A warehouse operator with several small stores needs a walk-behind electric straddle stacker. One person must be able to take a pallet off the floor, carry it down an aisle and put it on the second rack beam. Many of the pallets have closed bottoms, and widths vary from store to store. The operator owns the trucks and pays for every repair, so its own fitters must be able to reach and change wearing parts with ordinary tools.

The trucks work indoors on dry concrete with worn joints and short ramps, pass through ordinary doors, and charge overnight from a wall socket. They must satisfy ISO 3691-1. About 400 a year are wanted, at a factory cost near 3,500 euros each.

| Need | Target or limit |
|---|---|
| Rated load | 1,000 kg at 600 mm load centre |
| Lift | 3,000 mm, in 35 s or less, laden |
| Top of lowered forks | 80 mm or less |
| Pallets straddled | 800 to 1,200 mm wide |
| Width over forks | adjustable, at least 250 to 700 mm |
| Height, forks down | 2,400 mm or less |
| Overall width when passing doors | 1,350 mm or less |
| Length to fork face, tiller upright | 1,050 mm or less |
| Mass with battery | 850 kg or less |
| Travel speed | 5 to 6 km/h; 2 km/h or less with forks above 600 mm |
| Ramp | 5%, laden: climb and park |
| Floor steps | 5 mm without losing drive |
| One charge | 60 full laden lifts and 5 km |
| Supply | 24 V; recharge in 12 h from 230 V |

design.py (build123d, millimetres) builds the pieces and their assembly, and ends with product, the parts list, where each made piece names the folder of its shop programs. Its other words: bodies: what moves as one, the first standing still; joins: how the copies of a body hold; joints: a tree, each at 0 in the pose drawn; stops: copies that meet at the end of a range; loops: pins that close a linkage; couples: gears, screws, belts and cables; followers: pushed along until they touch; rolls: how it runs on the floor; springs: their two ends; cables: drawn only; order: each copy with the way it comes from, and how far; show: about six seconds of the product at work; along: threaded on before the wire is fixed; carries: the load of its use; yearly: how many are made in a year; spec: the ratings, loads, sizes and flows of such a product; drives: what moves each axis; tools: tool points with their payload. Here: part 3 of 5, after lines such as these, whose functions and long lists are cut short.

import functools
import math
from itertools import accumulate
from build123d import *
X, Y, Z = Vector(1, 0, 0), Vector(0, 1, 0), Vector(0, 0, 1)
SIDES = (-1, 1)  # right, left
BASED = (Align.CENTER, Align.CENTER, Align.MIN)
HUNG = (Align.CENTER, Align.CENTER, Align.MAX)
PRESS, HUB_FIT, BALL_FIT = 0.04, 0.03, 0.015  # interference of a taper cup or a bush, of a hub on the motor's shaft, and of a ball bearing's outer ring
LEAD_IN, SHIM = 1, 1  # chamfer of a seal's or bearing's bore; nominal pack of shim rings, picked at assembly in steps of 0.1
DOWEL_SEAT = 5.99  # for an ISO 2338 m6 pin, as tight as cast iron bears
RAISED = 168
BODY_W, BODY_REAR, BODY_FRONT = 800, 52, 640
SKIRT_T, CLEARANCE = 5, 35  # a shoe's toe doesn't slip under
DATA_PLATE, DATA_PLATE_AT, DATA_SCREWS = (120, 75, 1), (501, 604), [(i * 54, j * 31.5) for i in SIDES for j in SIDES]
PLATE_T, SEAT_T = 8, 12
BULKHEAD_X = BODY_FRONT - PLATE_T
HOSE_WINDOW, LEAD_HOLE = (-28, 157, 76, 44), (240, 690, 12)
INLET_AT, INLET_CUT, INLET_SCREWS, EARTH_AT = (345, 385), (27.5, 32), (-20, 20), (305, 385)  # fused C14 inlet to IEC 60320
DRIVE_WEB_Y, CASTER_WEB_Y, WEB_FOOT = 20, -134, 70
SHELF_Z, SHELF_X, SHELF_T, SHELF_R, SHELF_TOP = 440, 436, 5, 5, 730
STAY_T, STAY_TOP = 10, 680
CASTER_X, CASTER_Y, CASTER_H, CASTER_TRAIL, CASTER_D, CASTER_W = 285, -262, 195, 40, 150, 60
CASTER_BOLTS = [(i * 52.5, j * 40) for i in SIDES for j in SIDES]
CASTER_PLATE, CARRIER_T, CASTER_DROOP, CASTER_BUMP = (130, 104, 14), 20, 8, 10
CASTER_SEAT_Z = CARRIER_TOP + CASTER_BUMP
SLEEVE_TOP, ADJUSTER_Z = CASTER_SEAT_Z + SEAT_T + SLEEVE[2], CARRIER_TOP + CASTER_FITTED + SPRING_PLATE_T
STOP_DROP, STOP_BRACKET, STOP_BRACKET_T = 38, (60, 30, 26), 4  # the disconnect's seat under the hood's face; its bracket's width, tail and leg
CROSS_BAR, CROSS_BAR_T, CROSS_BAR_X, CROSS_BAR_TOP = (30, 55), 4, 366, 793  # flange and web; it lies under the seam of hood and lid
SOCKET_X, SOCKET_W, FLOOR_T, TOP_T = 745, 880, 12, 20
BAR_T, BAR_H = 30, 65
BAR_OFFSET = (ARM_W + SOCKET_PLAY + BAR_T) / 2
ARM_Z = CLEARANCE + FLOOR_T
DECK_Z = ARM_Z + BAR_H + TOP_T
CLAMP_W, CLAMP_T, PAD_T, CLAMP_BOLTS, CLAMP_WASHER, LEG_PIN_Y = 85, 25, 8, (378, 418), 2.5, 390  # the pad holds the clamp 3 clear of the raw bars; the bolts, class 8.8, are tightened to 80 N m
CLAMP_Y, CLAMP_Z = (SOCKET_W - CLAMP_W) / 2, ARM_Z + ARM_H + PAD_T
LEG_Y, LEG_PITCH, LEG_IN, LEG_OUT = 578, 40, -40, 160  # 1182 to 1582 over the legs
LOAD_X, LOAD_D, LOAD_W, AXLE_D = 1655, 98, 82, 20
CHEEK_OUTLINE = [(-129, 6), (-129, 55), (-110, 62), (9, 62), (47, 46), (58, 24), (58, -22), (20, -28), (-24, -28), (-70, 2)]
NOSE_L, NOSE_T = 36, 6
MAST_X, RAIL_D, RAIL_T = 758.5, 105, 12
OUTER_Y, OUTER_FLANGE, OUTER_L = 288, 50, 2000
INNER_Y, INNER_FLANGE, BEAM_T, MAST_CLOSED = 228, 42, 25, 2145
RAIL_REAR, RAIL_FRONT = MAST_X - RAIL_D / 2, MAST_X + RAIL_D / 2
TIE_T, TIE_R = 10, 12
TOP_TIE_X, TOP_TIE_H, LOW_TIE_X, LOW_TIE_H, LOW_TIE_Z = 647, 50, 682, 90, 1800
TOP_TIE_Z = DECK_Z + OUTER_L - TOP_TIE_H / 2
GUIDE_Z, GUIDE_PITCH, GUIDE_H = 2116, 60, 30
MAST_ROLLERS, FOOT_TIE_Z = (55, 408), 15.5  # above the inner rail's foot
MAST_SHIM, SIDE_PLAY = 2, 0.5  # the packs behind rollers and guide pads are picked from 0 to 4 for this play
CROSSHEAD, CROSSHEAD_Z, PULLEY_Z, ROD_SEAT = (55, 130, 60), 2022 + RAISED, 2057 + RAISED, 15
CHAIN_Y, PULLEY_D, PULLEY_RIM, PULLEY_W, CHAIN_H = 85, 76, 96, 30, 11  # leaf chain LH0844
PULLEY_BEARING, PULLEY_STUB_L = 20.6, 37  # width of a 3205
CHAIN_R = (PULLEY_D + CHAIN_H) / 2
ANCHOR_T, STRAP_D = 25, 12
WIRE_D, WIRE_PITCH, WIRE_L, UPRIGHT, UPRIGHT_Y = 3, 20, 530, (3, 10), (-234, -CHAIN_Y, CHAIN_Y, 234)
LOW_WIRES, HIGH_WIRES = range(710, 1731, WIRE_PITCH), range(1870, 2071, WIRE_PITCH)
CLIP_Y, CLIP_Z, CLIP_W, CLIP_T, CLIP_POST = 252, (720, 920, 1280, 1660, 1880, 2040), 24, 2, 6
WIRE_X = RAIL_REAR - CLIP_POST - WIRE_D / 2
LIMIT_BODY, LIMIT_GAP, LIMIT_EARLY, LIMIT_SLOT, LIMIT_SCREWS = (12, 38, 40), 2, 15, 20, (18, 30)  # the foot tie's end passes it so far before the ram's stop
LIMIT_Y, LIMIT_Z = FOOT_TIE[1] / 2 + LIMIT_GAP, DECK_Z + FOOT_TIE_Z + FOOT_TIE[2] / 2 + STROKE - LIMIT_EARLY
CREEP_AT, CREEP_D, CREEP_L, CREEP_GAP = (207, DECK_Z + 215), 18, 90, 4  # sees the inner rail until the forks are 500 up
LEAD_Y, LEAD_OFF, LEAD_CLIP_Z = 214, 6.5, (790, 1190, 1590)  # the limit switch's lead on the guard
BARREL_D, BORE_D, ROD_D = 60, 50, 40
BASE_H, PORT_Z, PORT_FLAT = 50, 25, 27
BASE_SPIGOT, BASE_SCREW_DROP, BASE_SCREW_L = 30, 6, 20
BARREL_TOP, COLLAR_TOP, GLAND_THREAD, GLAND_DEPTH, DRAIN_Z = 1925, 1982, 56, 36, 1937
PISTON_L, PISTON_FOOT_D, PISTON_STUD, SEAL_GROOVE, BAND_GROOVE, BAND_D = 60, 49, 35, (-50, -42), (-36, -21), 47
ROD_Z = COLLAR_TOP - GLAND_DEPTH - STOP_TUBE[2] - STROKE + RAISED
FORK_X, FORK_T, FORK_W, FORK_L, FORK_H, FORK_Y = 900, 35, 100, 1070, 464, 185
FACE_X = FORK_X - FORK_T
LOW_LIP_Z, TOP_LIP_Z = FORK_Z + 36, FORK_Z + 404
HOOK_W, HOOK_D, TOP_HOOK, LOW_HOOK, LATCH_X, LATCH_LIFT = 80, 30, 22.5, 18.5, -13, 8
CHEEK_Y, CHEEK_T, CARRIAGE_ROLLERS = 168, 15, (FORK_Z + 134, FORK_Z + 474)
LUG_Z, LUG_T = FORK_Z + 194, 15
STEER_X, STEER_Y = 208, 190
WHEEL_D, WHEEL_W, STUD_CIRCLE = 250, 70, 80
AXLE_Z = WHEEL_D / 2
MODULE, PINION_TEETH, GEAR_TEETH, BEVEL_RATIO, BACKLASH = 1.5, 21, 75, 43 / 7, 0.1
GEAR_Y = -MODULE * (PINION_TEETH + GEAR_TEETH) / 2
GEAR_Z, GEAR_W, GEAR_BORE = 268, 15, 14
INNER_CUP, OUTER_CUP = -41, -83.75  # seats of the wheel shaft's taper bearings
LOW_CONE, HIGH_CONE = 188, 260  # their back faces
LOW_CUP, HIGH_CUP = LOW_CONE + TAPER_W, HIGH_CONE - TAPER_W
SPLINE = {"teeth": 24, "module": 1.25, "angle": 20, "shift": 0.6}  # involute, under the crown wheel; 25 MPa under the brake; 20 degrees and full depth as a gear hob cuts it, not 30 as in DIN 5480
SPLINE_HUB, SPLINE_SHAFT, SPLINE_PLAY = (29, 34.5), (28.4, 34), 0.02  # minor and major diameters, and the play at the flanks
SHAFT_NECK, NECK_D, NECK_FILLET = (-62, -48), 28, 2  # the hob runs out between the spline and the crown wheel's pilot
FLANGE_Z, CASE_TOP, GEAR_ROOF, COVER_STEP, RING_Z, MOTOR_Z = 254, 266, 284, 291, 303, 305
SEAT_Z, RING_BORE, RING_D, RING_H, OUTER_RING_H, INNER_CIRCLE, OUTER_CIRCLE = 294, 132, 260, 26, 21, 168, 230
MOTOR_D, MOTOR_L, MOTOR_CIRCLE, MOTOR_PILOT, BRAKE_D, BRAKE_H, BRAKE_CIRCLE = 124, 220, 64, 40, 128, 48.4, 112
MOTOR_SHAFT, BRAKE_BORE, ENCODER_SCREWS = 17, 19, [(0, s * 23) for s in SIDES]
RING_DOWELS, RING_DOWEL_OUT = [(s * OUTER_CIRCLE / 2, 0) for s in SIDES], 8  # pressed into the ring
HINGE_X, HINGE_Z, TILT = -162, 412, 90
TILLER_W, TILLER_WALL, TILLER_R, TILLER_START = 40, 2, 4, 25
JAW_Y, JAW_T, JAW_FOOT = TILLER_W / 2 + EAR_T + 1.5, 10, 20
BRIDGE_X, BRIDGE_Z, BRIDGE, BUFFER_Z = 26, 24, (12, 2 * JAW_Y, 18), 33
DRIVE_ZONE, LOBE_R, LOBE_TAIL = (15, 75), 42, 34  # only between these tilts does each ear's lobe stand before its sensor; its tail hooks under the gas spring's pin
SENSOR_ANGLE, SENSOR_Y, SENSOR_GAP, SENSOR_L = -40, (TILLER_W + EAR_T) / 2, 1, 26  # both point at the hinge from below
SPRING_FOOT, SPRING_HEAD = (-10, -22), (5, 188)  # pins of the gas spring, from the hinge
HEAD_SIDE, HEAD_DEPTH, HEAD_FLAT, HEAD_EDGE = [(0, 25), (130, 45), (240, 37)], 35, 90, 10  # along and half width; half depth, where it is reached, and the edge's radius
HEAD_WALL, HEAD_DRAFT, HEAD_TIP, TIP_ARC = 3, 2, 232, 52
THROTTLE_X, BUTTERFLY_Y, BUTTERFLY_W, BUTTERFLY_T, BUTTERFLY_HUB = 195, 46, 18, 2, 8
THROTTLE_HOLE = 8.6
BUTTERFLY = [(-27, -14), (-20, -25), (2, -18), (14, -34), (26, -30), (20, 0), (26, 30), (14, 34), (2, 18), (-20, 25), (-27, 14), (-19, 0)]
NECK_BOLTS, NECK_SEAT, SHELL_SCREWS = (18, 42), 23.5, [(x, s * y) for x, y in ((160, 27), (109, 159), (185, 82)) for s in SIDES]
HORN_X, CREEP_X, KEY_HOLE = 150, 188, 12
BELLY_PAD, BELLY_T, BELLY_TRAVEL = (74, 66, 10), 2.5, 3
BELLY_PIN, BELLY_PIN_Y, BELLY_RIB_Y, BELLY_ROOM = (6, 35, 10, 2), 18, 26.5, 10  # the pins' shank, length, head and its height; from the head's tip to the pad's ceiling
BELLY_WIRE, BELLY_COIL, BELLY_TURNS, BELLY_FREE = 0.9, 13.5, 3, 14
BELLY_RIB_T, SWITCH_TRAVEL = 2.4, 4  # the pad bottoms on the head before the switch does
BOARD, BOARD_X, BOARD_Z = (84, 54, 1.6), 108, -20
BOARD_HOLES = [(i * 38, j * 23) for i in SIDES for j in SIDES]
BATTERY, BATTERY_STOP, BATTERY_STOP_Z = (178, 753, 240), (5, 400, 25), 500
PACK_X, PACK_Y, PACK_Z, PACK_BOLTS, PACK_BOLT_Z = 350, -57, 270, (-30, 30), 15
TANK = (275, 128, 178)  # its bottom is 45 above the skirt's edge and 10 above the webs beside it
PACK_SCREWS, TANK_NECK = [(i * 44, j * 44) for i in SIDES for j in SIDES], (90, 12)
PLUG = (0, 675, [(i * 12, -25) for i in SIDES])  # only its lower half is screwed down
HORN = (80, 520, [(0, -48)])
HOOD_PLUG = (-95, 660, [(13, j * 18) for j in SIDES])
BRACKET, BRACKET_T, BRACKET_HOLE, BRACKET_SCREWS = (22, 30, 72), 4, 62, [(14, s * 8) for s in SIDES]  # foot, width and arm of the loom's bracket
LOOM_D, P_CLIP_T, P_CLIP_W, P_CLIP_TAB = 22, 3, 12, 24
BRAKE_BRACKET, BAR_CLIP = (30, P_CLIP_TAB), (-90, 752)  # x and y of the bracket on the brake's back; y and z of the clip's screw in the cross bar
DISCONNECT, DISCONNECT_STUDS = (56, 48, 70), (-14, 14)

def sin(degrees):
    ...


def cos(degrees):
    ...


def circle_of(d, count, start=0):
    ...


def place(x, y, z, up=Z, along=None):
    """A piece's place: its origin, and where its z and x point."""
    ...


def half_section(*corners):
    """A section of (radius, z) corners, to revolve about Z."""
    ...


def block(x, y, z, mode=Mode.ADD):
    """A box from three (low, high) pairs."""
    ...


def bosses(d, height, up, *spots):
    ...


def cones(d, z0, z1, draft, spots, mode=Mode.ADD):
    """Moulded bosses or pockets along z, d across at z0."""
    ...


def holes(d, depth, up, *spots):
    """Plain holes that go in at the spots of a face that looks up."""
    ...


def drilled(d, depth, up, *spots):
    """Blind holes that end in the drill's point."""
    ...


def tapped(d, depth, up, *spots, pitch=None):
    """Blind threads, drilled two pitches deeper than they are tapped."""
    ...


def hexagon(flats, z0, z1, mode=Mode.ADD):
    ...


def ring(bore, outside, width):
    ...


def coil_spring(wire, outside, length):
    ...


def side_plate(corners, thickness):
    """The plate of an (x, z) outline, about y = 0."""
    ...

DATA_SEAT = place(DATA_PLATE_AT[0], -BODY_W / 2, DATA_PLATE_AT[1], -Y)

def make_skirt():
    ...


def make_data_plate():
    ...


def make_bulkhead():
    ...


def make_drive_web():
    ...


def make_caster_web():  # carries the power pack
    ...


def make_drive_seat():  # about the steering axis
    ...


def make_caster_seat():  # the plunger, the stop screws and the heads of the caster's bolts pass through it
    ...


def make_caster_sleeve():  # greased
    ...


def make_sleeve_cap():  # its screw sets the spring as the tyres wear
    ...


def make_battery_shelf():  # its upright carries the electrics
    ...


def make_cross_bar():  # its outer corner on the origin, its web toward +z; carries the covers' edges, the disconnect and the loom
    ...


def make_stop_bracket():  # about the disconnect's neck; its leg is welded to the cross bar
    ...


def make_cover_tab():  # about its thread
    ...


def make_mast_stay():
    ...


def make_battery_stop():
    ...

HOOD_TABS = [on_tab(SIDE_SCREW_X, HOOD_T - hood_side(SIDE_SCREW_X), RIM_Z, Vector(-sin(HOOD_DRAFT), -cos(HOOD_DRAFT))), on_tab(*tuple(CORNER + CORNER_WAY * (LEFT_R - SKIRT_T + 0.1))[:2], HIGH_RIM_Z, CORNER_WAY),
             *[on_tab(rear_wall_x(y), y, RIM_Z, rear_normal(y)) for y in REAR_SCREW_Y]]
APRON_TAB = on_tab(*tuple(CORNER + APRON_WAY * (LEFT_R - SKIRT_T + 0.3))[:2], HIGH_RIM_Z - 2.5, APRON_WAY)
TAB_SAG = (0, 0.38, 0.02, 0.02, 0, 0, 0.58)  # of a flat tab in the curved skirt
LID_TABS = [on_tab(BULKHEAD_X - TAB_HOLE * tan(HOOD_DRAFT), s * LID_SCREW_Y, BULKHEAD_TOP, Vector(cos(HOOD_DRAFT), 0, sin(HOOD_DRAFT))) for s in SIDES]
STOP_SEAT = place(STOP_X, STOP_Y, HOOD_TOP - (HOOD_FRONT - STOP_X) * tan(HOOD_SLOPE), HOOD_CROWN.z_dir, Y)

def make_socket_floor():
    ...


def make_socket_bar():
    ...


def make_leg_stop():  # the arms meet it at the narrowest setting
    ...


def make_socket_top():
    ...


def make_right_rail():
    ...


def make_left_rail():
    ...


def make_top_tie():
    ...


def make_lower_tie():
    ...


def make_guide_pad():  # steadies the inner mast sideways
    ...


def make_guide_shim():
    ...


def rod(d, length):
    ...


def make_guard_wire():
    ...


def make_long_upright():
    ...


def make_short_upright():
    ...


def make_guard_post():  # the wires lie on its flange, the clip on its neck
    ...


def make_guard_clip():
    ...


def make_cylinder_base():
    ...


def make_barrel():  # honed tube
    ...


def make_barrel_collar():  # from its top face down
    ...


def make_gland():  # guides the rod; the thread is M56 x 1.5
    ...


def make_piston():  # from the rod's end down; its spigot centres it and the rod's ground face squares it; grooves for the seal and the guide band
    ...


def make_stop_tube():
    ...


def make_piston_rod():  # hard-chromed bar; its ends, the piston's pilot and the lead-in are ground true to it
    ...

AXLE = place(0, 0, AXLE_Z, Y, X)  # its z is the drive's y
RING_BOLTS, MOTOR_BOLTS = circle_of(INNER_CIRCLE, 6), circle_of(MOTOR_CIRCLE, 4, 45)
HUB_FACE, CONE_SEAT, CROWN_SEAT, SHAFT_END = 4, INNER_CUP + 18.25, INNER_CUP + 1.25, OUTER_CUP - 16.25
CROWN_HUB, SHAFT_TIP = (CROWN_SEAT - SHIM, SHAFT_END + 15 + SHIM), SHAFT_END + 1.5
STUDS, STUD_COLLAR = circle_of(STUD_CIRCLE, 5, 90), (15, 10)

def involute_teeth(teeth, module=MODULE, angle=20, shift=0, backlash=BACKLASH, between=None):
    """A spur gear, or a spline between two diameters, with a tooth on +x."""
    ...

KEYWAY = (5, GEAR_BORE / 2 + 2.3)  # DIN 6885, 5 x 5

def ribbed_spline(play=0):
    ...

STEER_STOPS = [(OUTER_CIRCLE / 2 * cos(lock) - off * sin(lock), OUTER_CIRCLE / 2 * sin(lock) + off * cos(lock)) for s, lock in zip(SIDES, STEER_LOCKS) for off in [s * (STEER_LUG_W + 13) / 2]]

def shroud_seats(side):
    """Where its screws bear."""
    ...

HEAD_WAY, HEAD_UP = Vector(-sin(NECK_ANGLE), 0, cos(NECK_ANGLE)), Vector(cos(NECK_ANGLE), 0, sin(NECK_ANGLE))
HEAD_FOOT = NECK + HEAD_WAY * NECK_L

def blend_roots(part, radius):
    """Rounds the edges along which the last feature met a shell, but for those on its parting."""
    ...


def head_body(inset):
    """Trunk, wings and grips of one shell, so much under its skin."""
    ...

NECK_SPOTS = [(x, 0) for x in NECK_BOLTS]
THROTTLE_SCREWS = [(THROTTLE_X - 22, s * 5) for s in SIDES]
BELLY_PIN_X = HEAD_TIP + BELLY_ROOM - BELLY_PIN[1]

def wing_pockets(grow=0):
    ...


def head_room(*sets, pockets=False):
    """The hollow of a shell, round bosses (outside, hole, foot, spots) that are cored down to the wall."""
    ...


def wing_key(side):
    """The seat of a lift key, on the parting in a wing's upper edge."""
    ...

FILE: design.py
def head_openings(key_x):
    """What both shells leave free: the arm and its bolts, the throttle's shaft, the belly pad's switch and pins, and the keys."""
    with BuildSketch(Plane.YZ) as socket:
        Trapezoid(TILLER_W + 1.2, TILLER_W / 2 + 0.2, 89, align=(Align.CENTER, Align.MIN))
        fillet(socket.vertices().group_by(Axis.Y)[-1], TILLER_R)
    extrude(socket.sketch, 8, both=True, mode=Mode.SUBTRACT)
    holes(6.6, 10, Z, *[(x, 0, NECK_SEAT) for x in NECK_BOLTS])
    holes(THROTTLE_HOLE, 2 * BUTTERFLY_Y, Y, (THROTTLE_X, BUTTERFLY_Y, 0))
    holes(12, 10, X, (HEAD_TIP, 0, 0))
    holes(BELLY_PIN[0] + 0.3, HEAD_TIP - BELLY_PIN_X + 1, X, *[(HEAD_TIP, s * BELLY_PIN_Y, 0) for s in SIDES])
    holes(KEY_HOLE + 0.3, 5, Z, (key_x, 0, HEAD_DEPTH))
    for s in SIDES:
        with BuildSketch(wing_key(s)) as seat:
            RegularPolygon(KEY_HOLE / 2 + 0.05, 6, major_radius=False)
        extrude(seat.sketch, 5, both=True, mode=Mode.SUBTRACT)


def front_skin():
    with BuildPart() as part:
        add(head_body(0))
        with BuildSketch(Plane.XY.offset(NECK_SEAT)):  # pockets for the nuts
            with Locations(*NECK_SPOTS):
                RegularPolygon(5.1, 6, major_radius=False)
        extrude(amount=HEAD_DEPTH, taper=-1, mode=Mode.SUBTRACT)
    return part.part


def rear_skin():
    with BuildPart() as part:
        add(head_body(0))
        add(wing_pockets(), mode=Mode.SUBTRACT)
        cones(11, NECK_SEAT, HEAD_DEPTH + 1, 1, NECK_SPOTS, Mode.SUBTRACT)
        cones(8.6, HEAD_WALL, HEAD_DEPTH + 1, 0.6, SHELL_SCREWS, Mode.SUBTRACT)
    return part.part


def make_front_shell():
    with BuildPart() as part:
        add(front_skin())
        add(head_room((8.4, 3.5, 0, SHELL_SCREWS)), mode=Mode.SUBTRACT)
        head_openings(HORN_X)
    return part.part


def make_rear_shell():  # carries the board and the throttle
    with BuildPart() as part:
        add(rear_skin())
        add(head_room((13, 0, 0, SHELL_SCREWS), (6.5, 2.4, -BOARD_Z, [(BOARD_X + x, y) for x, y in BOARD_HOLES]), (6.5, 2.4, 14, THROTTLE_SCREWS), pockets=True), mode=Mode.SUBTRACT)
        head_openings(CREEP_X)
        holes(4.5, HEAD_WALL, Z, *[(x, y, HEAD_WALL) for x, y in SHELL_SCREWS])
    return part.part


def butterfly_body(inset):
    with BuildPart() as part:
        with BuildSketch() as outline:
            Polygon(*BUTTERFLY, align=None)
            fillet(outline.vertices(), 4.5)
            if inset:
                offset(amount=-inset)
        extrude(amount=BUTTERFLY_W - inset, taper=1)
        if inset:
            fillet(part.edges().group_by(Axis.Z)[-1], BUTTERFLY_T / 2)
        else:
            with BuildSketch(Plane.XY.offset(BUTTERFLY_W)):  # thumb paddles
                for s in SIDES:
                    SlotCenterPoint((19, s * 22), (20.5, s * 28), 3.4)
            extrude(amount=12, taper=1)
            fillet([edge for root in part.faces().filter_by(Plane.XY).sort_by(Axis.Z)[1].inner_wires() for edge in root.edges()], BUTTERFLY_T / 2)
    return part.part


def make_butterfly():  # about the throttle's shaft, which has a flat
    with BuildPart() as part:
        add(butterfly_body(0))
        add(butterfly_body(BUTTERFLY_T), mode=Mode.SUBTRACT)
        cones(10.6, BUTTERFLY_W - BUTTERFLY_HUB, BUTTERFLY_W - 1, 0.6, [(0, 0)])
        blend_roots(part, BUTTERFLY_T / 2)
        with BuildSketch(Plane.XY.offset(BUTTERFLY_W - BUTTERFLY_HUB)):
            Circle(4)
            with Locations((3, 0)):
                Rectangle(4, 8, align=(Align.MIN, Align.CENTER), mode=Mode.SUBTRACT)
        extrude(amount=BUTTERFLY_HUB - BUTTERFLY_T, taper=0.55, mode=Mode.SUBTRACT)
    return part.part


def belly_body(inset):
    """About the middle of its arc, with z along the head."""
    length, width, height = BELLY_PAD
    with BuildPart() as part:
        with BuildSketch(Plane.XY.offset(math.sqrt(TIP_ARC**2 - (length / 2 - 4) ** 2))):
            RectangleRounded(length - 2 * inset, width - 2 * inset, 10 - inset)
        extrude(amount=TIP_ARC / 2, taper=HEAD_DRAFT)
        Cylinder(TIP_ARC + height - inset, 2 * width, rotation=(90, 0, 0), mode=Mode.INTERSECT)
        fillet(part.faces().sort_by(Axis.Z)[-1].edges(), 4 - inset)
    return part.part


def make_belly_pad():  # two bosses take its pins; two ribs bottom on the head and bear the body's force
    ceiling, foot = TIP_ARC + BELLY_ROOM - BELLY_TRAVEL, TIP_ARC - BELLY_PAD[2] - 4
    pins = [(0, s * BELLY_PIN_Y) for s in SIDES]
    with BuildPart() as room:
        add(belly_body(BELLY_T))
        split(bisect_by=Plane.XY.offset(ceiling), keep=Keep.BOTTOM)
        cones(10.5, TIP_ARC - 1, ceiling + 1, 1, pins, Mode.SUBTRACT)
        with BuildSketch(Plane.XY.offset(foot)):
            with Locations(*[(0, s * BELLY_RIB_Y) for s in SIDES]):
                Rectangle(BELLY_PAD[0], 1.6)
        extrude(amount=ceiling - foot + 1, taper=-0.55, mode=Mode.SUBTRACT)
    with BuildPart() as part:
        add(belly_body(0))
        add(room.part, mode=Mode.SUBTRACT)
        Cylinder(TIP_ARC, 2 * BELLY_PAD[1], rotation=(90, 0, 0), mode=Mode.SUBTRACT)
        cones(BELLY_PIN[0] + 0.06, TIP_ARC - 1, ceiling, -0.55, pins, Mode.SUBTRACT)
    return part.part


def make_belly_spring():
    return coil_spring(BELLY_WIRE, BELLY_COIL, BELLY_ROOM)


# ======== Bought: fasteners to their standards

CAP_HEADS = {4: (7, 3), 5: (8.5, 4), 6: (10, 5), 8: (13, 6), 10: (16, 8), 12: (18, 10), 16: (24, 14)}  # ISO 4762: head, key
NUTS = {6: (10, 7), 8: (13, 6.8), 12: (18, 10.8), 16: (24, 8)}  # ISO 4032, ISO 7040 for M6 and ISO 4035 for M16: flats, height
LOCK_NUTS = {8: 9.2, 12: 14.4}  # ISO 7040: height


@functools.cache
def make_cap_screw(d, length):
    head, key = CAP_HEADS[d]
    with BuildPart() as part:
        revolve(half_section((0, -length), (d / 2 - 0.6, -length), (d / 2, 0.6 - length), (d / 2, 0), (head / 2, 0), (head / 2, 0.9 * d), (head / 2 - 0.1 * d, d), (0, d)), Axis.Z)
        hexagon(key, 0.45 * d, d, Mode.SUBTRACT)
    return part.part


@functools.cache
def make_dome_screw(d, length, head, height, point=0.6):
    """A button head to ISO 7380, or with a long point a pan-head tapping screw."""
    with BuildPart() as part:
        revolve(half_section((0, -length), (0.4 if point > 1 else d / 2 - point, -length), (d / 2, point - length), (d / 2, 0), (head / 2, 0), (head / 2, 0.2 * height), (0.4 * head, 0.65 * height), (0.22 * head, height), (0, height)), Axis.Z)
        hexagon(0.6 * d, 0.4 * height, height, Mode.SUBTRACT)
    return part.part


@functools.cache
def make_nut(d, height=None):
    with BuildPart() as part:
        hexagon(NUTS[d][0], 0, height or NUTS[d][1])
        Hole(d / 2)
    return part.part


def make_sunk_screw():  # ISO 10642, M3 x 10
    with BuildPart() as part:
        revolve(half_section((0, -10), (1.2, -10), (1.5, -9.7), (1.5, -1.86), (3.36, 0), (0, 0)), Axis.Z)
        hexagon(2, -1.1, 0, Mode.SUBTRACT)
    return part.part


def make_flange_nut():  # DIN 6923 and 6927, M12
    with BuildPart() as part:
        hexagon(18, 0, 12)
        Cone(13, 9, 3, align=BASED)
        Hole(6)
    return part.part


@functools.cache
def make_stud(d, length):
    with BuildPart() as part:
        Cylinder(d / 2, length, align=HUNG)
    return part.part


def make_wheel_stud():  # its collar seats on the hub's face, z = 0
    r, height = STUD_COLLAR[0] / 2, STUD_COLLAR[1]
    with BuildPart() as part:
        revolve(half_section((0, -11), (5, -11), (6, -10), (6, 0), (r, 0), (r, height - 1), (6, height), (6, 27), (5, 28), (0, 28)), Axis.Z)
    return part.part


def make_hexagon_bolt(d, length):  # ISO 4017, M16
    with BuildPart() as part:
        revolve(half_section((0, -length), (d / 2 - 0.6, -length), (d / 2, 0.6 - length), (d / 2, 0), (0, 0)), Axis.Z)
        hexagon(NUTS[d][0], 0, 10)
    return part.part


def make_set_screw(length):  # ISO 4026, M8
    with BuildPart() as part:
        revolve(half_section((0, -length), (3.4, -length), (4, 0.6 - length), (4, 0), (0, 0)), Axis.Z)
        hexagon(4, -3, 0, Mode.SUBTRACT)
    return part.part


@functools.cache
def make_circlip(bore, outside, thickness):
    with BuildPart() as part:
        add(ring(bore, outside, thickness))
        block((0, outside), (-bore / 16, bore / 16), (0, thickness), Mode.SUBTRACT)
    return part.part


def make_shoulder_screw(shoulder, thread):  # ISO 7379, 12, M10
    tip = -shoulder - thread
    with BuildPart() as part:
        revolve(half_section((0, tip), (4.4, tip), (5, tip + 0.6), (5, -shoulder), (5.98, -shoulder), (5.98, 0), (9, 0), (9, 8), (0, 8)), Axis.Z)
        hexagon(6, 4, 8, Mode.SUBTRACT)
    return part.part


def make_hinge_bush():
    r = (14 + PRESS) / 2
    with BuildPart() as part:
        revolve(half_section((6.02, -JAW_T), (r - 0.3, -JAW_T), (r, 0.8 - JAW_T), (r, 0), (10, 0), (10, 1), (6.02, 1)), Axis.Z)
    return part.part


def make_clevis_pin(grip):  # with a groove for an E-clip
    with BuildPart() as part:
        revolve(half_section((0, -grip - 2.5), (4, -grip - 2.5), (4, -grip - 0.95), (3.5, -grip - 0.95), (3.5, -grip), (4, -grip), (4, 0), (6, 0), (6, 2), (0, 2)), Axis.Z)
    return part.part


def make_e_clip():  # DIN 6799, 7
    with BuildPart() as part:
        add(ring(7, 14, 0.9))
        block((0, 7), (-2.9, 2.9), (0, 0.9), Mode.SUBTRACT)
    return part.part


def make_split_ring():
    with BuildPart() as part:
        Torus(14.5, 1.5)
    return part.part


# ======== Bought: bearings, seals and wheels


def make_taper_cup(outside, width, small, large):
    with BuildPart() as part:
        revolve(half_section((small, 0), (outside / 2, 0), (outside / 2, width), (large, width)), Axis.Z)
    return part.part


def make_taper_cone(bore, whole, cone, width, small, large):
    """With its rollers and cage; z = 0 on the back of its cup."""
    race = lambda z: small + (large - small) * z / width - 0.03
    with BuildPart() as part:
        revolve(half_section((bore / 2, whole - cone), (race(whole - cone), whole - cone), (race(width), width), (bore / 2 + 6, whole), (bore / 2, whole)), Axis.Z)
    return part.part


def make_o_ring(root, depth, cord):  # in the middle of its groove
    with BuildPart() as part:
        Torus((root + depth) / 2, cord / 2)
    return part.part


def make_piston_seal():  # a U-cup with its lips toward the oil, as it springs out
    with BuildPart() as part:
        revolve(half_section((20, 0), (21.5, 0), (22.7, 4), (24.2, 0), (25.9, 0), (25.6, 7), (20, 7)), Axis.Z)
    return part.part


def make_end_plug():  # a steel cup in a rubber skin about 0.8 thick, which the bore squeezes by 15%; drawn as one piece
    with BuildPart() as part:
        Cylinder(26.1, 6, align=BASED)
        holes(46, 3.5, Z, (0, 0, 6))
    return part.part


def make_screw_plug():  # DIN 908, M10 x 1
    with BuildPart() as part:
        revolve(half_section((0, -8), (5, -8), (5, 0), (7, 0), (7, 3), (0, 3)), Axis.Z)
        hexagon(5, -2, 3, Mode.SUBTRACT)
    return part.part


def make_load_wheel():  # about its middle; two seats for 6204
    r, half, seat = LOAD_D / 2, LOAD_W / 2, (47 - BALL_FIT) / 2
    with BuildPart() as part:
        revolve(half_section((seat, -half), (r - 3, -half), (r, 3 - half), (r, half - 3), (r - 3, half), (seat, half), (seat, half - 14), (20, half - 14), (20, 14 - half), (seat, 14 - half)), Axis.Z)
    return part.part


def make_drive_wheel():  # along the axle
    r, half = WHEEL_D / 2, WHEEL_W / 2
    with BuildPart() as part:
        revolve(half_section((25, HUB_FACE), (88, HUB_FACE), (94, -half), (r - 5, -half), (r, 5 - half), (r, half - 5), (r - 5, half), (94, half), (88, HUB_FACE + 12), (25, HUB_FACE + 12)), Axis.Z)
        holes(STUD_COLLAR[0] + 0.5, 12, Z, *[(x, y, HUB_FACE + 12) for x, y in STUDS])
    return part.part


def make_caster_plate():
    with BuildPart() as part:
        Box(*CASTER_PLATE, align=HUNG)
        bosses(70, 8, -Z, (0, 0, -CASTER_PLATE[2]))
        holes(10, CASTER_PLATE[2], Z, *[(x, y, 0) for x, y in CASTER_BOLTS])
    return part.part

def make_caster_fork():  # about its swivel, on the floor
    top, gap = CASTER_H - 22.05, CASTER_W / 2 + 2
    with BuildPart() as part:
        side_plate([(-CASTER_TRAIL - 18, 58), (-CASTER_TRAIL + 18, 58), (42, top - 12), (42, top), (-50, top), (-CASTER_TRAIL - 18, 100)], 2 * gap + 12)
        block((-100, 100), (-gap, gap), (0, top - 12), Mode.SUBTRACT)
        bosses(20, 2 * gap, Y, (-CASTER_TRAIL, -gap, CASTER_D / 2))
    return part.part


def make_caster_wheel():
    with BuildPart() as part:
        Cylinder(CASTER_D / 2, CASTER_W)
        chamfer(part.edges().filter_by(GeomType.CIRCLE), 4)
        bosses(40, CASTER_W + 3.6, Z, (0, 0, -CASTER_W / 2 - 1.8))
        Hole(10.03)
    return part.part


def make_inner_slewing_ring():
    with BuildPart() as part:
        revolve(half_section((RING_BORE / 2, 0), (98, 0), (98, 9.5), (102, 13.5), (98, 17.5), (98, RING_H), (RING_BORE / 2, RING_H)), Axis.Z)
        holes(9, RING_H, Z, *[(x, y, RING_H) for x, y in RING_BOLTS])
    return part.part


def make_outer_slewing_ring():
    spots = [(x, y, OUTER_RING_H) for x, y in circle_of(OUTER_CIRCLE, 8, 22.5)]
    with BuildPart() as part:
        revolve(half_section((98.1, 0), (RING_D / 2, 0), (RING_D / 2, OUTER_RING_H), (98.1, OUTER_RING_H), (98.1, 14.5), (102.1, 10.5), (98.1, 6.5)), Axis.Z)
        holes(9, OUTER_RING_H, Z, *spots)
        holes(14, 9, Z, *spots)
        holes(8, OUTER_RING_H, Z, *[(x, y, OUTER_RING_H) for x, y in STEER_STOPS])
        holes(DOWEL_SEAT, OUTER_RING_H, Z, *[(x, y, OUTER_RING_H) for x, y in RING_DOWELS])
    return part.part


# ======== Bought: drive


def make_crown_wheel():  # along the axle; its teeth are not drawn
    back, (seat, hub), spline = INNER_CUP - 7.5, CROWN_HUB, SHAFT_NECK[0]
    with BuildPart() as part:
        revolve(half_section((18, seat), (22, seat), (22, back), (50, back), (56, -55), (56, GEAR_Y + 13.6), (40, GEAR_Y + 9.6), (36, -57), (22, -57), (22, OUTER_CUP + 2), (19, hub), (14, hub),
                             (14, spline - 1), (17.51, spline), (17.51, seat - 0.5)), Axis.Z)
        extrude(involute_teeth(**SPLINE, backlash=0, between=SPLINE_HUB), hub, mode=Mode.SUBTRACT)
    return part.part


PINION_THREAD = GEAR_Z + GEAR_W - 1


def make_bevel_pinion():  # with its shaft, spline and M12 end
    back, seat, top, journal = LOW_CONE - SHIM, HIGH_CONE - 1, PINION_THREAD, 10.005
    with BuildPart() as part:
        revolve(half_section((0, AXLE_Z + 40), (9, AXLE_Z + 40), (13, AXLE_Z + 56), (13, back), (journal, back), (journal, seat), (6, seat), (6, top + 15.7), (0, top + 15.7)), Axis.Z)
        extrude(ribbed_spline(SPLINE_PLAY).moved(Pos(0, 0, seat)), top - seat)
    return part.part


BRAKE_BOLTS = circle_of(BRAKE_CIRCLE, 3, 60)
BRAKE_TAPS = [(BRAKE_BRACKET[0] + x, BRAKE_BRACKET[1] + y) for x, y in BRACKET_SCREWS]


def make_motor_stator():
    r, low, high = MOTOR_D / 2, MOTOR_SHAFT / 2 + 0.07, BRAKE_BORE / 2 + 0.07
    with BuildPart() as part:
        revolve(half_section((low, -3), (MOTOR_PILOT / 2 - 0.02, -3), (MOTOR_PILOT / 2 - 0.02, 0), (r, 0), (r, MOTOR_L), (high, MOTOR_L), (high, MOTOR_L - 22), (35.4, MOTOR_L - 22), (35.4, 22), (low, 22)), Axis.Z)
        block((r - 12, r), (-r, r), (MOTOR_L - 50, MOTOR_L - 14), Mode.SUBTRACT)
        bosses(6, 10, X, *[(r - 12, y, MOTOR_L - 30) for y in (-15, 0, 15)])  # U, V, W
        tapped(6, 14, -Z, *[(x, y, 0) for x, y in MOTOR_BOLTS])
        tapped(6, 14, Z, *[(x, y, MOTOR_L) for x, y in BRAKE_BOLTS])
    return part.part


def make_motor_rotor():  # z = 0 on the floor; the pinion stops on a shoulder
    low, high, shoulder, hub = MOTOR_Z + 22.2, MOTOR_Z + MOTOR_L - 22.2, GEAR_Z + GEAR_W, MOTOR_Z + MOTOR_L + 22
    end, shaft, seat, tip = (GEAR_BORE + HUB_FIT) / 2, MOTOR_SHAFT / 2, (BRAKE_BORE + HUB_FIT) / 2, MOTOR_Z + MOTOR_L + BRAKE_H + 15
    with BuildPart() as part:
        revolve(half_section((0, GEAR_Z), (end - 0.5, GEAR_Z), (end, GEAR_Z + 0.5), (end, shoulder), (shaft, shoulder), (shaft, low), (12, low), (12, low + 12), (35, low + 12),
                             (35, high - 12), (12, high - 12), (12, high), (seat, high), (seat, hub - 1), (seat - 1, hub), (end, hub), (end, tip), (0, tip)), Axis.Z)
        block((0, KEYWAY[1] - 0.2), (-KEYWAY[0] / 2, KEYWAY[0] / 2), (GEAR_Z + 1, shoulder - 1))
    return part.part


def make_brake_body():
    with BuildPart() as part:
        Cylinder(BRAKE_D / 2, BRAKE_H, align=BASED)
        holes(97, 9, -Z, (0, 0, 0))
        Hole(17.5)
        holes(6.4, BRAKE_H, Z, *[(x, y, BRAKE_H) for x, y in BRAKE_BOLTS])
        tapped(4, 10, Z, *[(x, y, BRAKE_H) for x, y in ENCODER_SCREWS])
        tapped(5, 10, Z, *[(x, y, BRAKE_H) for x, y in BRAKE_TAPS])
    return part.part


def make_brake_disc():
    with BuildPart() as part:
        revolve(half_section((BRAKE_BORE / 2, 0.2), (48, 0.2), (48, 8.8), (17, 8.8), (17, 20), (BRAKE_BORE / 2, 20)), Axis.Z)
    return part.part


def make_encoder():
    with BuildPart() as part:
        Cylinder(18, 22, align=BASED)
        Box(12, 56, 3, align=BASED)
        holes(14.4, 18, -Z, (0, 0, 0))
        holes(4.5, 3, Z, *[(x, y, 3) for x, y in ENCODER_SCREWS])
    return part.part


# ======== Bought: tiller

SPRING_L = math.dist(SPRING_FOOT, SPRING_HEAD)


def spring_eye(z):
    bosses(14, TILLER_W - 2 * TILLER_WALL - 1, Y, (0, TILLER_WALL + 0.5 - TILLER_W / 2, z))
    holes(8.1, TILLER_W, Y, (0, TILLER_W / 2, z))


def make_gas_spring_tube():  # z = 0 at the rod's eye
    with BuildPart() as part:
        bosses(18, 70, -Z, (0, 0, SPRING_L - 14))
        bosses(8, 10, Z, (0, 0, SPRING_L - 15))
        holes(8.1, 62, -Z, (0, 0, SPRING_L - 84))
        spring_eye(SPRING_L)
    return part.part


def make_gas_spring_rod():
    with BuildPart() as part:
        Cylinder(4, SPRING_L - 62, align=BASED)
        spring_eye(0)
    return part.part


BUFFER_H = BRIDGE_X - TILLER_W / 2


def make_buffer():
    with BuildPart() as part:
        revolve(half_section((0, -10), (2, -10), (2, 0), (7, 0), (7, BUFFER_H), (0, BUFFER_H)), Axis.Z)
    return part.part


def make_throttle_body():  # about its shaft, which lies along y
    with BuildPart() as part:
        block((-14, 14), (-11, 11), (-14, 14))
        block((-27, -14), (-10, 10), (-14, -12))
        holes(8.1, 22, Y, (0, 11, 0))
        holes(3.2, 2, Z, *[(x - THROTTLE_X, y, -12) for x, y in THROTTLE_SCREWS])
    return part.part


def make_throttle_shaft():
    end = BUTTERFLY_Y + BUTTERFLY_W - 3
    with BuildPart() as part:
        bosses(8, 2 * end, Y, (0, -end, 0))
        for s in SIDES:
            block((3, 4), (s * BUTTERFLY_Y, s * end), (-4, 4), Mode.SUBTRACT)
    return part.part


def make_key_button(length, width, flange=0):  # with a flange, the shells close on its hexagonal neck
    with BuildPart() as part:
        with BuildSketch():
            RectangleRounded(length, width, 4)
        extrude(amount=5)
        fillet(part.edges().group_by(Axis.Z)[-1], 2)
        bosses(KEY_HOLE, 14, -Z, (0, 0, 0))
        if flange:
            hexagon(KEY_HOLE + 0.02, -HEAD_WALL - 1, 0)
            bosses(flange, 2, -Z, (0, 0, -HEAD_WALL - 0.4))
    return part.part


def make_belly_switch():  # the shells close on its neck
    neck, floor = -HEAD_WALL - 0.7, -8 - SWITCH_TRAVEL
    with BuildPart() as part:
        revolve(half_section((0, -20), (8, -20), (8, neck), (6, neck), (6, 0), (8, 0), (8, 1.2), (3.05, 1.2), (3.05, floor), (0, floor)), Axis.Z)
    return part.part


def make_belly_pin():  # ISO 2341 A; z = 0 under its head
    d, length, head, height = BELLY_PIN
    with BuildPart() as part:
        revolve(half_section((0, -height), (head / 2, -height), (head / 2, 0), (d / 2, 0), (d / 2, length - 0.6), (d / 2 - 0.4, length), (0, length)), Axis.Z)
    return part.part


def make_board():  # the switch board in the head, bare
    with BuildPart() as part:
        with BuildSketch():
            Rectangle(*BOARD[:2])
            with Locations(*BOARD_HOLES):
                Circle(1.6, mode=Mode.SUBTRACT)
        extrude(amount=BOARD[2])
    return part.part


# ======== Bought: mast and hydraulics


ANCHOR_L = 80


def make_chain_anchor():  # M12, with the slotted head and pin that take the chain
    with BuildPart() as part:
        Cylinder(6, ANCHOR_L, align=HUNG)
        Box(16, 24, 30, align=BASED)
        for s in SIDES:
            block((-8, 8), (s * 3, s * 8), (14, 30), Mode.SUBTRACT)
        bosses(5, 26, Y, (0, -13, 22))
    return part.part


def make_latch_body():
    with BuildPart() as part:
        hexagon(14, 0, 6)
        Cylinder(6, TOP_HOOK - 0.5, align=HUNG)
        Hole(3.03)
    return part.part


def make_latch_pin():
    with BuildPart() as part:
        revolve(half_section((0, -TOP_HOOK - 5.5), (3, -TOP_HOOK - 5.5), (3, 6), (7, 6), (7, 20), (12.5, 23), (12.5, 28), (0, 30)), Axis.Z)
    return part.part


def make_hose_adapter():  # M14 x 1.5 to an 8 L cone, with the hose's nut
    with BuildPart() as part:
        hexagon(19, 0, 24)
        Cylinder(7, 12, align=HUNG)
        Hole(3.5)
    return part.part


def make_drain_elbow():
    with BuildPart() as part:
        Cylinder(5, 6, align=HUNG)
        Box(14, 14, 22, align=BASED)
        bosses(11, 12, X, (7, 0, 15))
        holes(4, 23, -Z, (0, 0, -6))
        holes(4, 19, X, (19, 0, 15))
    return part.part


PACK_SIDE = CASTER_WEB_Y + PLATE_T / 2 - PACK_Y


def make_valve_block():  # with its gear pump, relief, check and flow valves, and the neck for the tank under z = 0
    with BuildPart() as part:
        block((-52, 52), (PACK_SIDE, 58), (0, 52))
        bosses(TANK_NECK[0], TANK_NECK[1] + 6, -Z, (0, 0, 0))
        bosses(60, 70, -Z, (0, 0, 0))
        bosses(14, TANK[2] - 18, -Z, (0, 0, 0))
        tapped(10, 18, -Y, *[(dx, PACK_SIDE, PACK_BOLT_Z) for dx in PACK_BOLTS])
        drilled(14, 16, X, (52, 25, 26))
        tapped(6, 14, Z, *[(x, y, 52) for x, y in PACK_SCREWS])
    return part.part


def make_oil_tank():
    neck, top, front, (length, width, height) = TANK_NECK[0], -TANK_NECK[1], 60, TANK
    with BuildPart() as part:
        block((front - length, front), (-width / 2, width / 2), (top - height, top))
        fillet(part.edges(), 14)
        block((front - length + 3, front - 3), (9 - width / 2, width / 2 - 9), (top - height + 8, top - 8), Mode.SUBTRACT)
        bosses(neck + 8, TANK_NECK[1], -Z, (0, 0, 0))
        holes(neck, TANK_NECK[1] + 8, Z, (0, 0, 0))
        bosses(36, 24, Z, (-150, 0, top))
    return part.part


def make_tank_clamp():  # a worm-drive band round the tank's neck
    r = TANK_NECK[0] / 2 + 4
    with BuildPart() as part:
        Cylinder(r + 1, 9, align=BASED)
        block((r, r + 10), (-12, 12), (0, 9))
        Hole(r)
    return part.part


def make_pump_motor():  # with its start contactor
    with BuildPart() as part:
        bosses(112, 175, Z, (0, 0, 52))
        block((-52, 52), (-52, 52), (52, 60))
        holes(6.6, 8, Z, *[(x, y, 60) for x, y in PACK_SCREWS])
        bosses(44, 66, Z, (0, -76, 140))
        bosses(8, 16, Z, (25, 0, 227), (-25, 0, 227), (10, -84, 206), (-10, -84, 206))
    return part.part


def make_lowering_valve():
    with BuildPart() as part:
        bosses(36, 46, -X, (-52, 0, 28))
    return part.part


# ======== Bought: electrics; those on the shelf's upright stand on z = 0 with their x to the right

BATTERY_POSTS = [(-55, s * 200) for s in SIDES]


def make_battery():
    with BuildPart() as part:
        Box(*BATTERY, align=BASED)
        fillet(part.edges().group_by(Axis.Z)[0], 6)
        bosses(18, 16, Z, *[(x, y, BATTERY[2]) for x, y in BATTERY_POSTS])
        bosses(28, 12, Z, *[(52, 60 * k - 330, BATTERY[2]) for k in range(12)])
        for s in SIDES:  # lifting eyes
            block((s * 25, s * 31), (-s * 320, -s * 360), (BATTERY[2], BATTERY[2] + 35))
            holes(20, 6, s * X, (s * 31, -s * 340, BATTERY[2] + 17))
    return part.part


def boxed_unit(spots, size, studs=()):
    """A housing on a 4 mm foot, with its terminal studs."""
    with BuildPart() as part:
        Box(*size, align=BASED)
        chamfer(part.edges().group_by(Axis.Z)[-1], 3)
        reach = [2 * max(abs(spot[k]) for spot in spots) + 14 for k in (0, 1)]
        Box(max(reach[0], size[0]), max(reach[1], size[1]), 4, align=BASED)
        holes(5.5, 4, Z, *[(x, y, 4) for x, y in spots])
        if studs:
            bosses(8, 8, Z, *[(x, y, size[2]) for x, y in studs])
    return part.part


CONTROLLER_STUDS = [(24 * k - 48, 40) for k in range(5)]  # B+, B-, U, V, W
FUSE_STUDS = [(-30, -22), (30, -22), (-30, 22), (0, 22), (30, 22)]  # lift, traction; from the disconnect, control, from the line contactor


PLUG_T = 25


def make_plug():  # the battery's half pulls out upward by its handle
    with BuildPart() as part:
        block((-23, 23), (-50, 0), (0, PLUG_T))
        block((-22, 22), (0, 50), (1, PLUG_T - 1))
        block((-6, 6), (15, 45), (PLUG_T - 1, PLUG_T + 20))
        block((-6, 6), (20, 40), (PLUG_T - 1, PLUG_T + 15), Mode.SUBTRACT)
        holes(5.5, PLUG_T, Z, *[(x, y, PLUG_T) for x, y in PLUG[2]])
    return part.part


def make_hood_plug():  # the hood's half pulls out to the left when its latch is pressed
    with BuildPart() as part:
        block((0, 26), (-10, 10), (0, 18))
        block((-22, 0), (-9, 9), (1, 17))
        block((-14, 6), (-3, 3), (17, 21))
        block((6, 20), (-25, 25), (0, 4))
        holes(5.5, 4, Z, *[(x, y, 4) for x, y in HOOD_PLUG[2]])
    return part.part


def make_p_clip():  # about its screw, with the loop along y
    r = LOOM_D / 2 + P_CLIP_T
    with BuildPart() as part:
        block((-7, P_CLIP_TAB), (-P_CLIP_W / 2, P_CLIP_W / 2), (0, 2))
        bosses(2 * r, P_CLIP_W, Y, (P_CLIP_TAB, -P_CLIP_W / 2, r + 0.1))
        holes(LOOM_D, P_CLIP_W, Y, (P_CLIP_TAB, P_CLIP_W / 2, r + 0.1))
        holes(5.3, 2, Z, (0, 0, 2))
    return part.part


def make_mains_inlet():  # its flange lies on z = 0
    with BuildPart() as part:
        with BuildSketch():
            RectangleRounded(31, 36, 2)
            SlotOverall(50, 10)
        extrude(amount=3)
        with BuildSketch():
            RectangleRounded(INLET_CUT[0] - 0.4, INLET_CUT[1] - 0.4, 2.3)
        extrude(amount=-24)
        with BuildSketch(Plane.XY.offset(3)):
            Polygon((-12.3, -3.3), (12.3, -3.3), (12.3, 8.3), (7.3, 13.3), (-7.3, 13.3), (-12.3, 8.3), align=None)
        extrude(amount=-16.5, mode=Mode.SUBTRACT)
        with Locations((-7, 3, -14), (7, 3, -14), (0, 7, -14)):
            Box(2, 4, 15.5, align=BASED)
        with Locations((-7, 3, -24), (7, 3, -24), (0, 7, -24)):
            Box(0.8, 4.8, 16)
        with Locations(*[(x, 0, 3) for x in INLET_SCREWS]):
            CounterSinkHole(1.7, 3.36, counter_sink_angle=90)
    return part.part


def make_earth_lug():
    with BuildPart() as part:
        add(ring(5.3, 10, 1))
        block((4, 18), (-2, 2), (0, 1))
        block((10, 18), (-2, 2), (0, 4))
    return part.part


def make_cable_gland():  # M12 x 1.5
    with BuildPart() as part:
        hexagon(15, 0, 3.5)
        revolve(half_section((0, -8), (6, -8), (6, 5.5), (8.35, 5.5), (8.35, 16), (6, 22), (0, 22)), Axis.Z)
        Hole(2.5)
    return part.part


def make_lead_clip():  # about a wire of the guard
    with BuildPart() as part:
        block((-LEAD_OFF - 4.5, 3.5), (-4.5, 4.5), (-4, 4))
        holes(WIRE_D, 9, Y, (0, 4.5, 0))
        holes(5, 8, Z, (-LEAD_OFF, 0, 4))
    return part.part


def make_horn():
    with BuildPart() as part:
        Cylinder(35, 30, align=BASED)
        block((-8, 8), (-56, 0), (0, 4))
        holes(5.5, 4, Z, (*HORN[2][0], 4))
    return part.part


def make_limit_switch():  # senses at its end, y = 0; its slots set the height
    depth, length, height = LIMIT_BODY
    with BuildPart() as part:
        block((0, depth), (0, length), (-height / 2, height / 2))
        with BuildSketch(Plane.YZ):
            with Locations(*[(y, 0) for y in LIMIT_SCREWS]):
                SlotOverall(LIMIT_SLOT, 4.5, rotation=90)
        extrude(amount=depth, mode=Mode.SUBTRACT)
    return part.part


def panel_unit(hole, bezel, height, depth):
    """A switch or lamp for a round hole; z = 0 on the panel's face."""
    with BuildPart() as part:
        Cylinder(bezel / 2, height, align=BASED)
        Cylinder(hole / 2, depth, align=HUNG)
    return part.part


def make_panel_nut(d, flats=None):
    with BuildPart() as part:
        hexagon(flats or d + 5, 0, 5)
        Hole(d / 2)
    return part.part


def make_stop_switch():  # the battery disconnect; its neck comes up through its bracket, whose face is z = 0
    with BuildPart() as part:
        with Locations((0, 0, -STOP_BRACKET_T)):
            Box(*DISCONNECT, align=HUNG)
        fillet(part.edges().filter_by(Axis.Z), 6)
        bosses(22, STOP_BRACKET_T + 6, -Z, (0, 0, 6))
        holes(12.1, 24, Z, (0, 0, 6))
        bosses(8, 12, -Z, *[(x, 0, -STOP_BRACKET_T - DISCONNECT[2]) for x in DISCONNECT_STUDS])
    return part.part


def make_stop_plunger():
    with BuildPart() as part:
        revolve(half_section((0, -13), (6, -13), (6, 12), (4, 12), (4, 24), (0, 24)), Axis.Z)
    return part.part


def make_stop_knob():  # z = 0 on the hood's face; it unscrews from the plunger, and the hood is then free
    foot = 12 - STOP_DROP
    with BuildPart() as part:
        revolve(half_section((0, foot), (6, foot), (6, 12), (14, 12), (14, 20), (22, 22), (23, 28), (18, 33), (0, 35)), Axis.Z)
        holes(8, 14, -Z, (0, 0, foot))
    return part.part


def make_stop_collar():  # a bush in the hood; the knob's stem has 2.5 all round in it
    with BuildPart() as part:
        revolve(half_section((8.5, -10), (11, -10), (11, 0), (15, 0), (15, 5), (8.5, 5)), Axis.Z)
    return part.part


def make_key():
    with BuildPart() as part:
        Cylinder(5, 8, align=BASED)
        with BuildSketch(Plane.XZ):
            with Locations((0, 18)):
                RectangleRounded(24, 22, 7)
        extrude(amount=2, both=True)
    return part.part


# ======== Places

FLIP, ABOUT = Rot(180, 0, 0), Rot(0, 0, 180)
STEER = Pos(STEER_X, STEER_Y)
HUB = STEER * AXLE
LAYSHAFT = STEER * Pos(0, GEAR_Y) * Rot(0, 0, 90 + 180 / GEAR_TEETH)
PINION_BEARINGS = [LAYSHAFT * Pos(0, 0, LOW_CUP) * FLIP, LAYSHAFT * Pos(0, 0, HIGH_CUP)]
ROTOR = STEER * Rot(0, 0, -90)
HINGE = Pos(STEER_X + HINGE_X, STEER_Y, HINGE_Z)
HEAD = HINGE * place(*HEAD_FOOT, HEAD_UP, HEAD_WAY)
SPRING_WAY = Vector(SPRING_HEAD[0] - SPRING_FOOT[0], 0, SPRING_HEAD[1] - SPRING_FOOT[1]).normalized()
SPRING = HINGE * place(SPRING_FOOT[0], 0, SPRING_FOOT[1], SPRING_WAY, Y.cross(SPRING_WAY))
SPRING_PINS = [(HINGE * place(x, -grip / 2 + 0.1, z, -Y), grip) for (x, z), grip in ((SPRING_FOOT, 2 * (JAW_Y + JAW_T) + 0.2), (SPRING_HEAD, TILLER_W + 0.2))]
CASTER = Pos(CASTER_X, CASTER_Y)
PACK = Pos(PACK_X, PACK_Y, PACK_Z)
INNER_Z = DECK_Z + RAISED
BRAKE_Z = MOTOR_Z + MOTOR_L
LEGS = [Pos(0, s * LEG_Y) for s in SIDES]
LOAD_WHEELS = [place(LOAD_X, s * LEG_Y, LOAD_D / 2, -s * Y) for s in SIDES]
LOAD_BEARINGS = [wheel * turn * Pos(0, 0, -LOAD_W / 2) for wheel in LOAD_WHEELS for turn in (Rot(), FLIP)]
STUBS = [place(MAST_X, s * INNER_Y, INNER_Z + z, s * Y) for s in SIDES for z in MAST_ROLLERS] + [place(MAST_X, s * CHEEK_Y, z, s * Y) for s in SIDES for z in CARRIAGE_ROLLERS]
PULLEY_STUBS = [place(MAST_X, s * CROSSHEAD[1] / 2, PULLEY_Z, s * Y) for s in SIDES]
KEEPERS = [place(MAST_X, s * (CROSSHEAD[1] / 2 + PULLEY_STUB_L), PULLEY_Z, s * Y, Z) for s in SIDES]
CLAMP_SEATS = [Pos(SOCKET_X + i * BAR_OFFSET, s * y, CLAMP_Z + CLAMP_T) for s in SIDES for i in SIDES for y in CLAMP_BOLTS]
CLIPS = [place(RAIL_REAR, s * CLIP_Y, z, -X) for s in SIDES for z in CLIP_Z]
ANCHORS = [(Pos(MAST_X + way * CHAIN_R, s * CHAIN_Y, z), t) for way, z, t in ((-1, LOW_TIE_Z, ANCHOR_T), (1, LUG_Z, LUG_T)) for s in SIDES]
ANCHOR_RISE = 35
LATCHES = [Pos(FACE_X + LATCH_X, s * FORK_Y, TOP_LIP_Z + TOP_HOOK) for s in SIDES]
LIMIT, CREEP = Pos(RAIL_FRONT, LIMIT_Y, LIMIT_Z), place(RAIL_REAR - CREEP_GAP, *CREEP_AT, -X)
GUIDES = [place(MAST_X, s * (OUTER_Y - RAIL_T), GUIDE_Z, s * Y) for s in SIDES]
LOOM_BRACKET = STEER * Pos(*BRAKE_BRACKET, BRAKE_Z + BRAKE_H)
P_CLIPS = [LOOM_BRACKET * place(0, 0, BRACKET_HOLE, -X, -Y), place(CROSS_BAR_X, *BAR_CLIP, -X, -Z)]
STOP_BASE = STOP_SEAT * Pos(0, 0, -STOP_DROP)
WIDE_KEYS = [HEAD * Pos(HORN_X, 0, HEAD_DEPTH), HEAD * Pos(CREEP_X, 0, -HEAD_DEPTH) * FLIP]
SENSOR_WAY = Vector(cos(SENSOR_ANGLE), 0, sin(SENSOR_ANGLE))
SENSOR_FACES = HINGE * place(*(SENSOR_WAY * (LOBE_R + SENSOR_GAP)), SENSOR_WAY, Y)
SENSORS = [SENSOR_FACES * Pos(s * SENSOR_Y, 0) for s in SIDES]
INLET, EARTH = place(BODY_FRONT, *INLET_AT, X), place(BULKHEAD_X, *EARTH_AT, -X, Z)
BELLY = HEAD * place(HEAD_TIP, 0, 0, X, -Z)
BELLY_PINS = [BELLY * Pos(0, s * BELLY_PIN_Y) for s in SIDES]
SHROUD_SEATS = [STEER * seat for s in SIDES for seat in shroud_seats(s)]
NOSE_UP = Vector(CHEEK_OUTLINE[3][1] - CHEEK_OUTLINE[4][1], 0, CHEEK_OUTLINE[4][0] - CHEEK_OUTLINE[3][0]).normalized()
NOSE = place(LOAD_X + (CHEEK_OUTLINE[3][0] + CHEEK_OUTLINE[4][0]) / 2, 0, (LOAD_D + CHEEK_OUTLINE[3][1] + CHEEK_OUTLINE[4][1]) / 2, NOSE_UP, Y.cross(NOSE_UP)) * Pos(0, 0, -NOSE_T)


def on_upright(unit, rise=0):
    return place(SHELF_X - rise, unit[0], unit[1], -X, -Y)


def at_each(places, piece, rise=0):
    return [spot * Pos(0, 0, rise) * piece for spot in places]


def pattern(origin, spots, z):
    return [origin * Pos(x, y, z) for x, y in spots]


if __name__ == "__main__":
    bearing_inner, bearing_outer = ring(20, 28.6, 14), ring(28.6, 47, 14)  # 6204
    cover_screw = make_dome_screw(5, 10, 9.5, 2.75)
    assembly = Compound(children=[
        make_skirt(),  # Skirt-1
        Pos(BULKHEAD_X) * make_bulkhead(),  # Bulkhead-1
        Pos(0, DRIVE_WEB_Y) * make_drive_web(),  # Drive web-1
        Pos(0, CASTER_WEB_Y) * make_caster_web(),  # Caster web-1
        STEER * Pos(0, 0, SEAT_Z) * make_drive_seat(),  # Drive seat-1
        CASTER * Pos(0, 0, CASTER_SEAT_Z) * make_caster_seat(),  # Caster seat-1
        CASTER * Pos(0, 0, CASTER_SEAT_Z + SEAT_T) * make_caster_sleeve(),  # Caster sleeve-1
        CASTER * Pos(0, 0, SLEEVE_TOP) * make_sleeve_cap(),  # Sleeve cap-1
        Pos(SHELF_X, 0, SHELF_Z) * make_battery_shelf(),  # Battery shelf-1
        *at_each([Pos(x, 0, BATTERY_STOP_Z) for x in (SHELF_X + SHELF_T + BATTERY_STOP[0] / 2, BULKHEAD_X - BATTERY_STOP[0] / 2)], make_battery_stop()),  # Battery stop
        Pos(CROSS_BAR_X, 0, CROSS_BAR_TOP) * FLIP * make_cross_bar(),  # Cross bar-1
        STOP_BASE * Rot(0, 0, -90) * make_stop_bracket(),  # Stop bracket-1
        DATA_SEAT * make_data_plate(),  # Data plate-1
        *at_each(pattern(DATA_SEAT, DATA_SCREWS, DATA_PLATE[2]), make_dome_screw(3, 6, 5.7, 1.65, 0.3)),  # Data screw
        *[seat * Pos(0, 0, -sag) * make_cover_tab() for seat, sag in zip(HOOD_TABS + LID_TABS + [APRON_TAB], TAB_SAG)],  # Cover tab
        *at_each([Pos(0, s * (OUTER_Y - STAY_T / 2)) for s in SIDES], make_mast_stay()),  # Mast stay
        Pos(SOCKET_X, 0, CLEARANCE) * make_socket_floor(),  # Socket floor-1
        *at_each([Pos(SOCKET_X + s * BAR_OFFSET, 0, ARM_Z) for s in SIDES], make_socket_bar()),  # Socket bar
        Pos(SOCKET_X, 0, ARM_Z) * make_leg_stop(),  # Leg stop-1
        Pos(SOCKET_X, 0, ARM_Z + BAR_H) * make_socket_top(),  # Socket top-1
        Pos(MAST_X, -OUTER_Y, DECK_Z) * make_right_rail(),  # Right rail-1
        Pos(MAST_X, OUTER_Y, DECK_Z) * ABOUT * make_left_rail(),  # Left rail-1
        Pos(0, 0, TOP_TIE_Z) * make_top_tie(),  # Top tie-1
        Pos(0, 0, LOW_TIE_Z) * make_lower_tie(),  # Lower tie-1
        *at_each(CLIPS, make_guard_post()),  # Guard post
        *at_each([place(WIRE_X, -WIRE_L / 2, z, Y) for z in (*LOW_WIRES, *HIGH_WIRES)], make_guard_wire()),  # Guard wire
        *at_each([Pos(WIRE_X + (WIRE_D + UPRIGHT[0]) / 2, y, LOW_WIRES[0] - WIRE_PITCH / 4) for y in UPRIGHT_Y], make_long_upright()),  # Long upright
        *at_each([Pos(WIRE_X + (WIRE_D + UPRIGHT[0]) / 2, y, HIGH_WIRES[0] - WIRE_PITCH / 4) for y in UPRIGHT_Y], make_short_upright()),  # Short upright
        *at_each(CLIPS, make_guard_clip(), CLIP_POST + WIRE_D),  # Guard clip
        *at_each(CLIPS, make_dome_screw(6, 20, 10.5, 3.3), CLIP_POST + WIRE_D + CLIP_T),  # Guard screw
        *at_each(GUIDES, make_guide_pad(), -MAST_SHIM),  # Guide pad
        *at_each(GUIDES, make_guide_shim()),  # Guide shim
        *at_each([place(MAST_X + i * GUIDE_PITCH / 2, s * (OUTER_Y + TIE_T), GUIDE_Z, s * Y) for s in SIDES for i in SIDES], make_cap_screw(8, 40)),  # Guide screw
        LIMIT * make_limit_switch(),  # Limit switch-1
        *at_each([LIMIT * place(LIMIT_BODY[0], y, 0, X) for y in LIMIT_SCREWS], make_cap_screw(4, 20)),  # Limit screw
        CREEP * rod(CREEP_D, CREEP_L),  # Creep sensor-1
        place(BULKHEAD_X, *CREEP_AT, -X) * make_panel_nut(CREEP_D, 24),  # Sensor nut-1
        *at_each([Pos(WIRE_X, LEAD_Y, z) for z in LEAD_CLIP_Z], make_lead_clip()),  # Lead clip
        place(BODY_FRONT, *LEAD_HOLE[:2], X) * make_cable_gland(),  # Cable gland-1

        Pos(MAST_X, 0, DECK_Z) * make_cylinder_base(),  # Cylinder base-1
        place(MAST_X + BASE_SPIGOT / 2 + BASE_SCREW_L, 0, DECK_Z - BASE_SCREW_DROP, X) * make_set_screw(BASE_SCREW_L),  # Base screw-1
        Pos(MAST_X, 0, DECK_Z + BASE_H) * make_barrel(),  # Barrel-1
        Pos(MAST_X, 0, COLLAR_TOP) * make_barrel_collar(),  # Barrel collar-1
        Pos(MAST_X, 0, COLLAR_TOP) * make_gland(),  # Gland-1
        Pos(MAST_X, 0, COLLAR_TOP - 30.3) * make_o_ring(46.5, 2, 2.5),  # Gland O-ring-1
        Pos(MAST_X, 0, COLLAR_TOP + 3) * ring(ROD_D, 50.2, 7),  # Rod wiper-1
        Pos(MAST_X, 0, ROD_Z) * make_piston(),  # Piston-1
        Pos(MAST_X, 0, ROD_Z + SEAL_GROOVE[0] + 0.5) * make_piston_seal(),  # Piston seal-1
        Pos(MAST_X, 0, ROD_Z + BAND_GROOVE[0] + 0.1) * make_circlip(BAND_D, BORE_D - 0.06, 14.8),  # Guide band-1
        Pos(MAST_X, 0, ROD_Z) * make_piston_rod(),  # Piston rod-1
        Pos(MAST_X, 0, ROD_Z) * make_stop_tube(),  # Stop tube-1
        place(MAST_X, 33, DRAIN_Z, Y, -Z) * make_drain_elbow(),  # Drain elbow-1
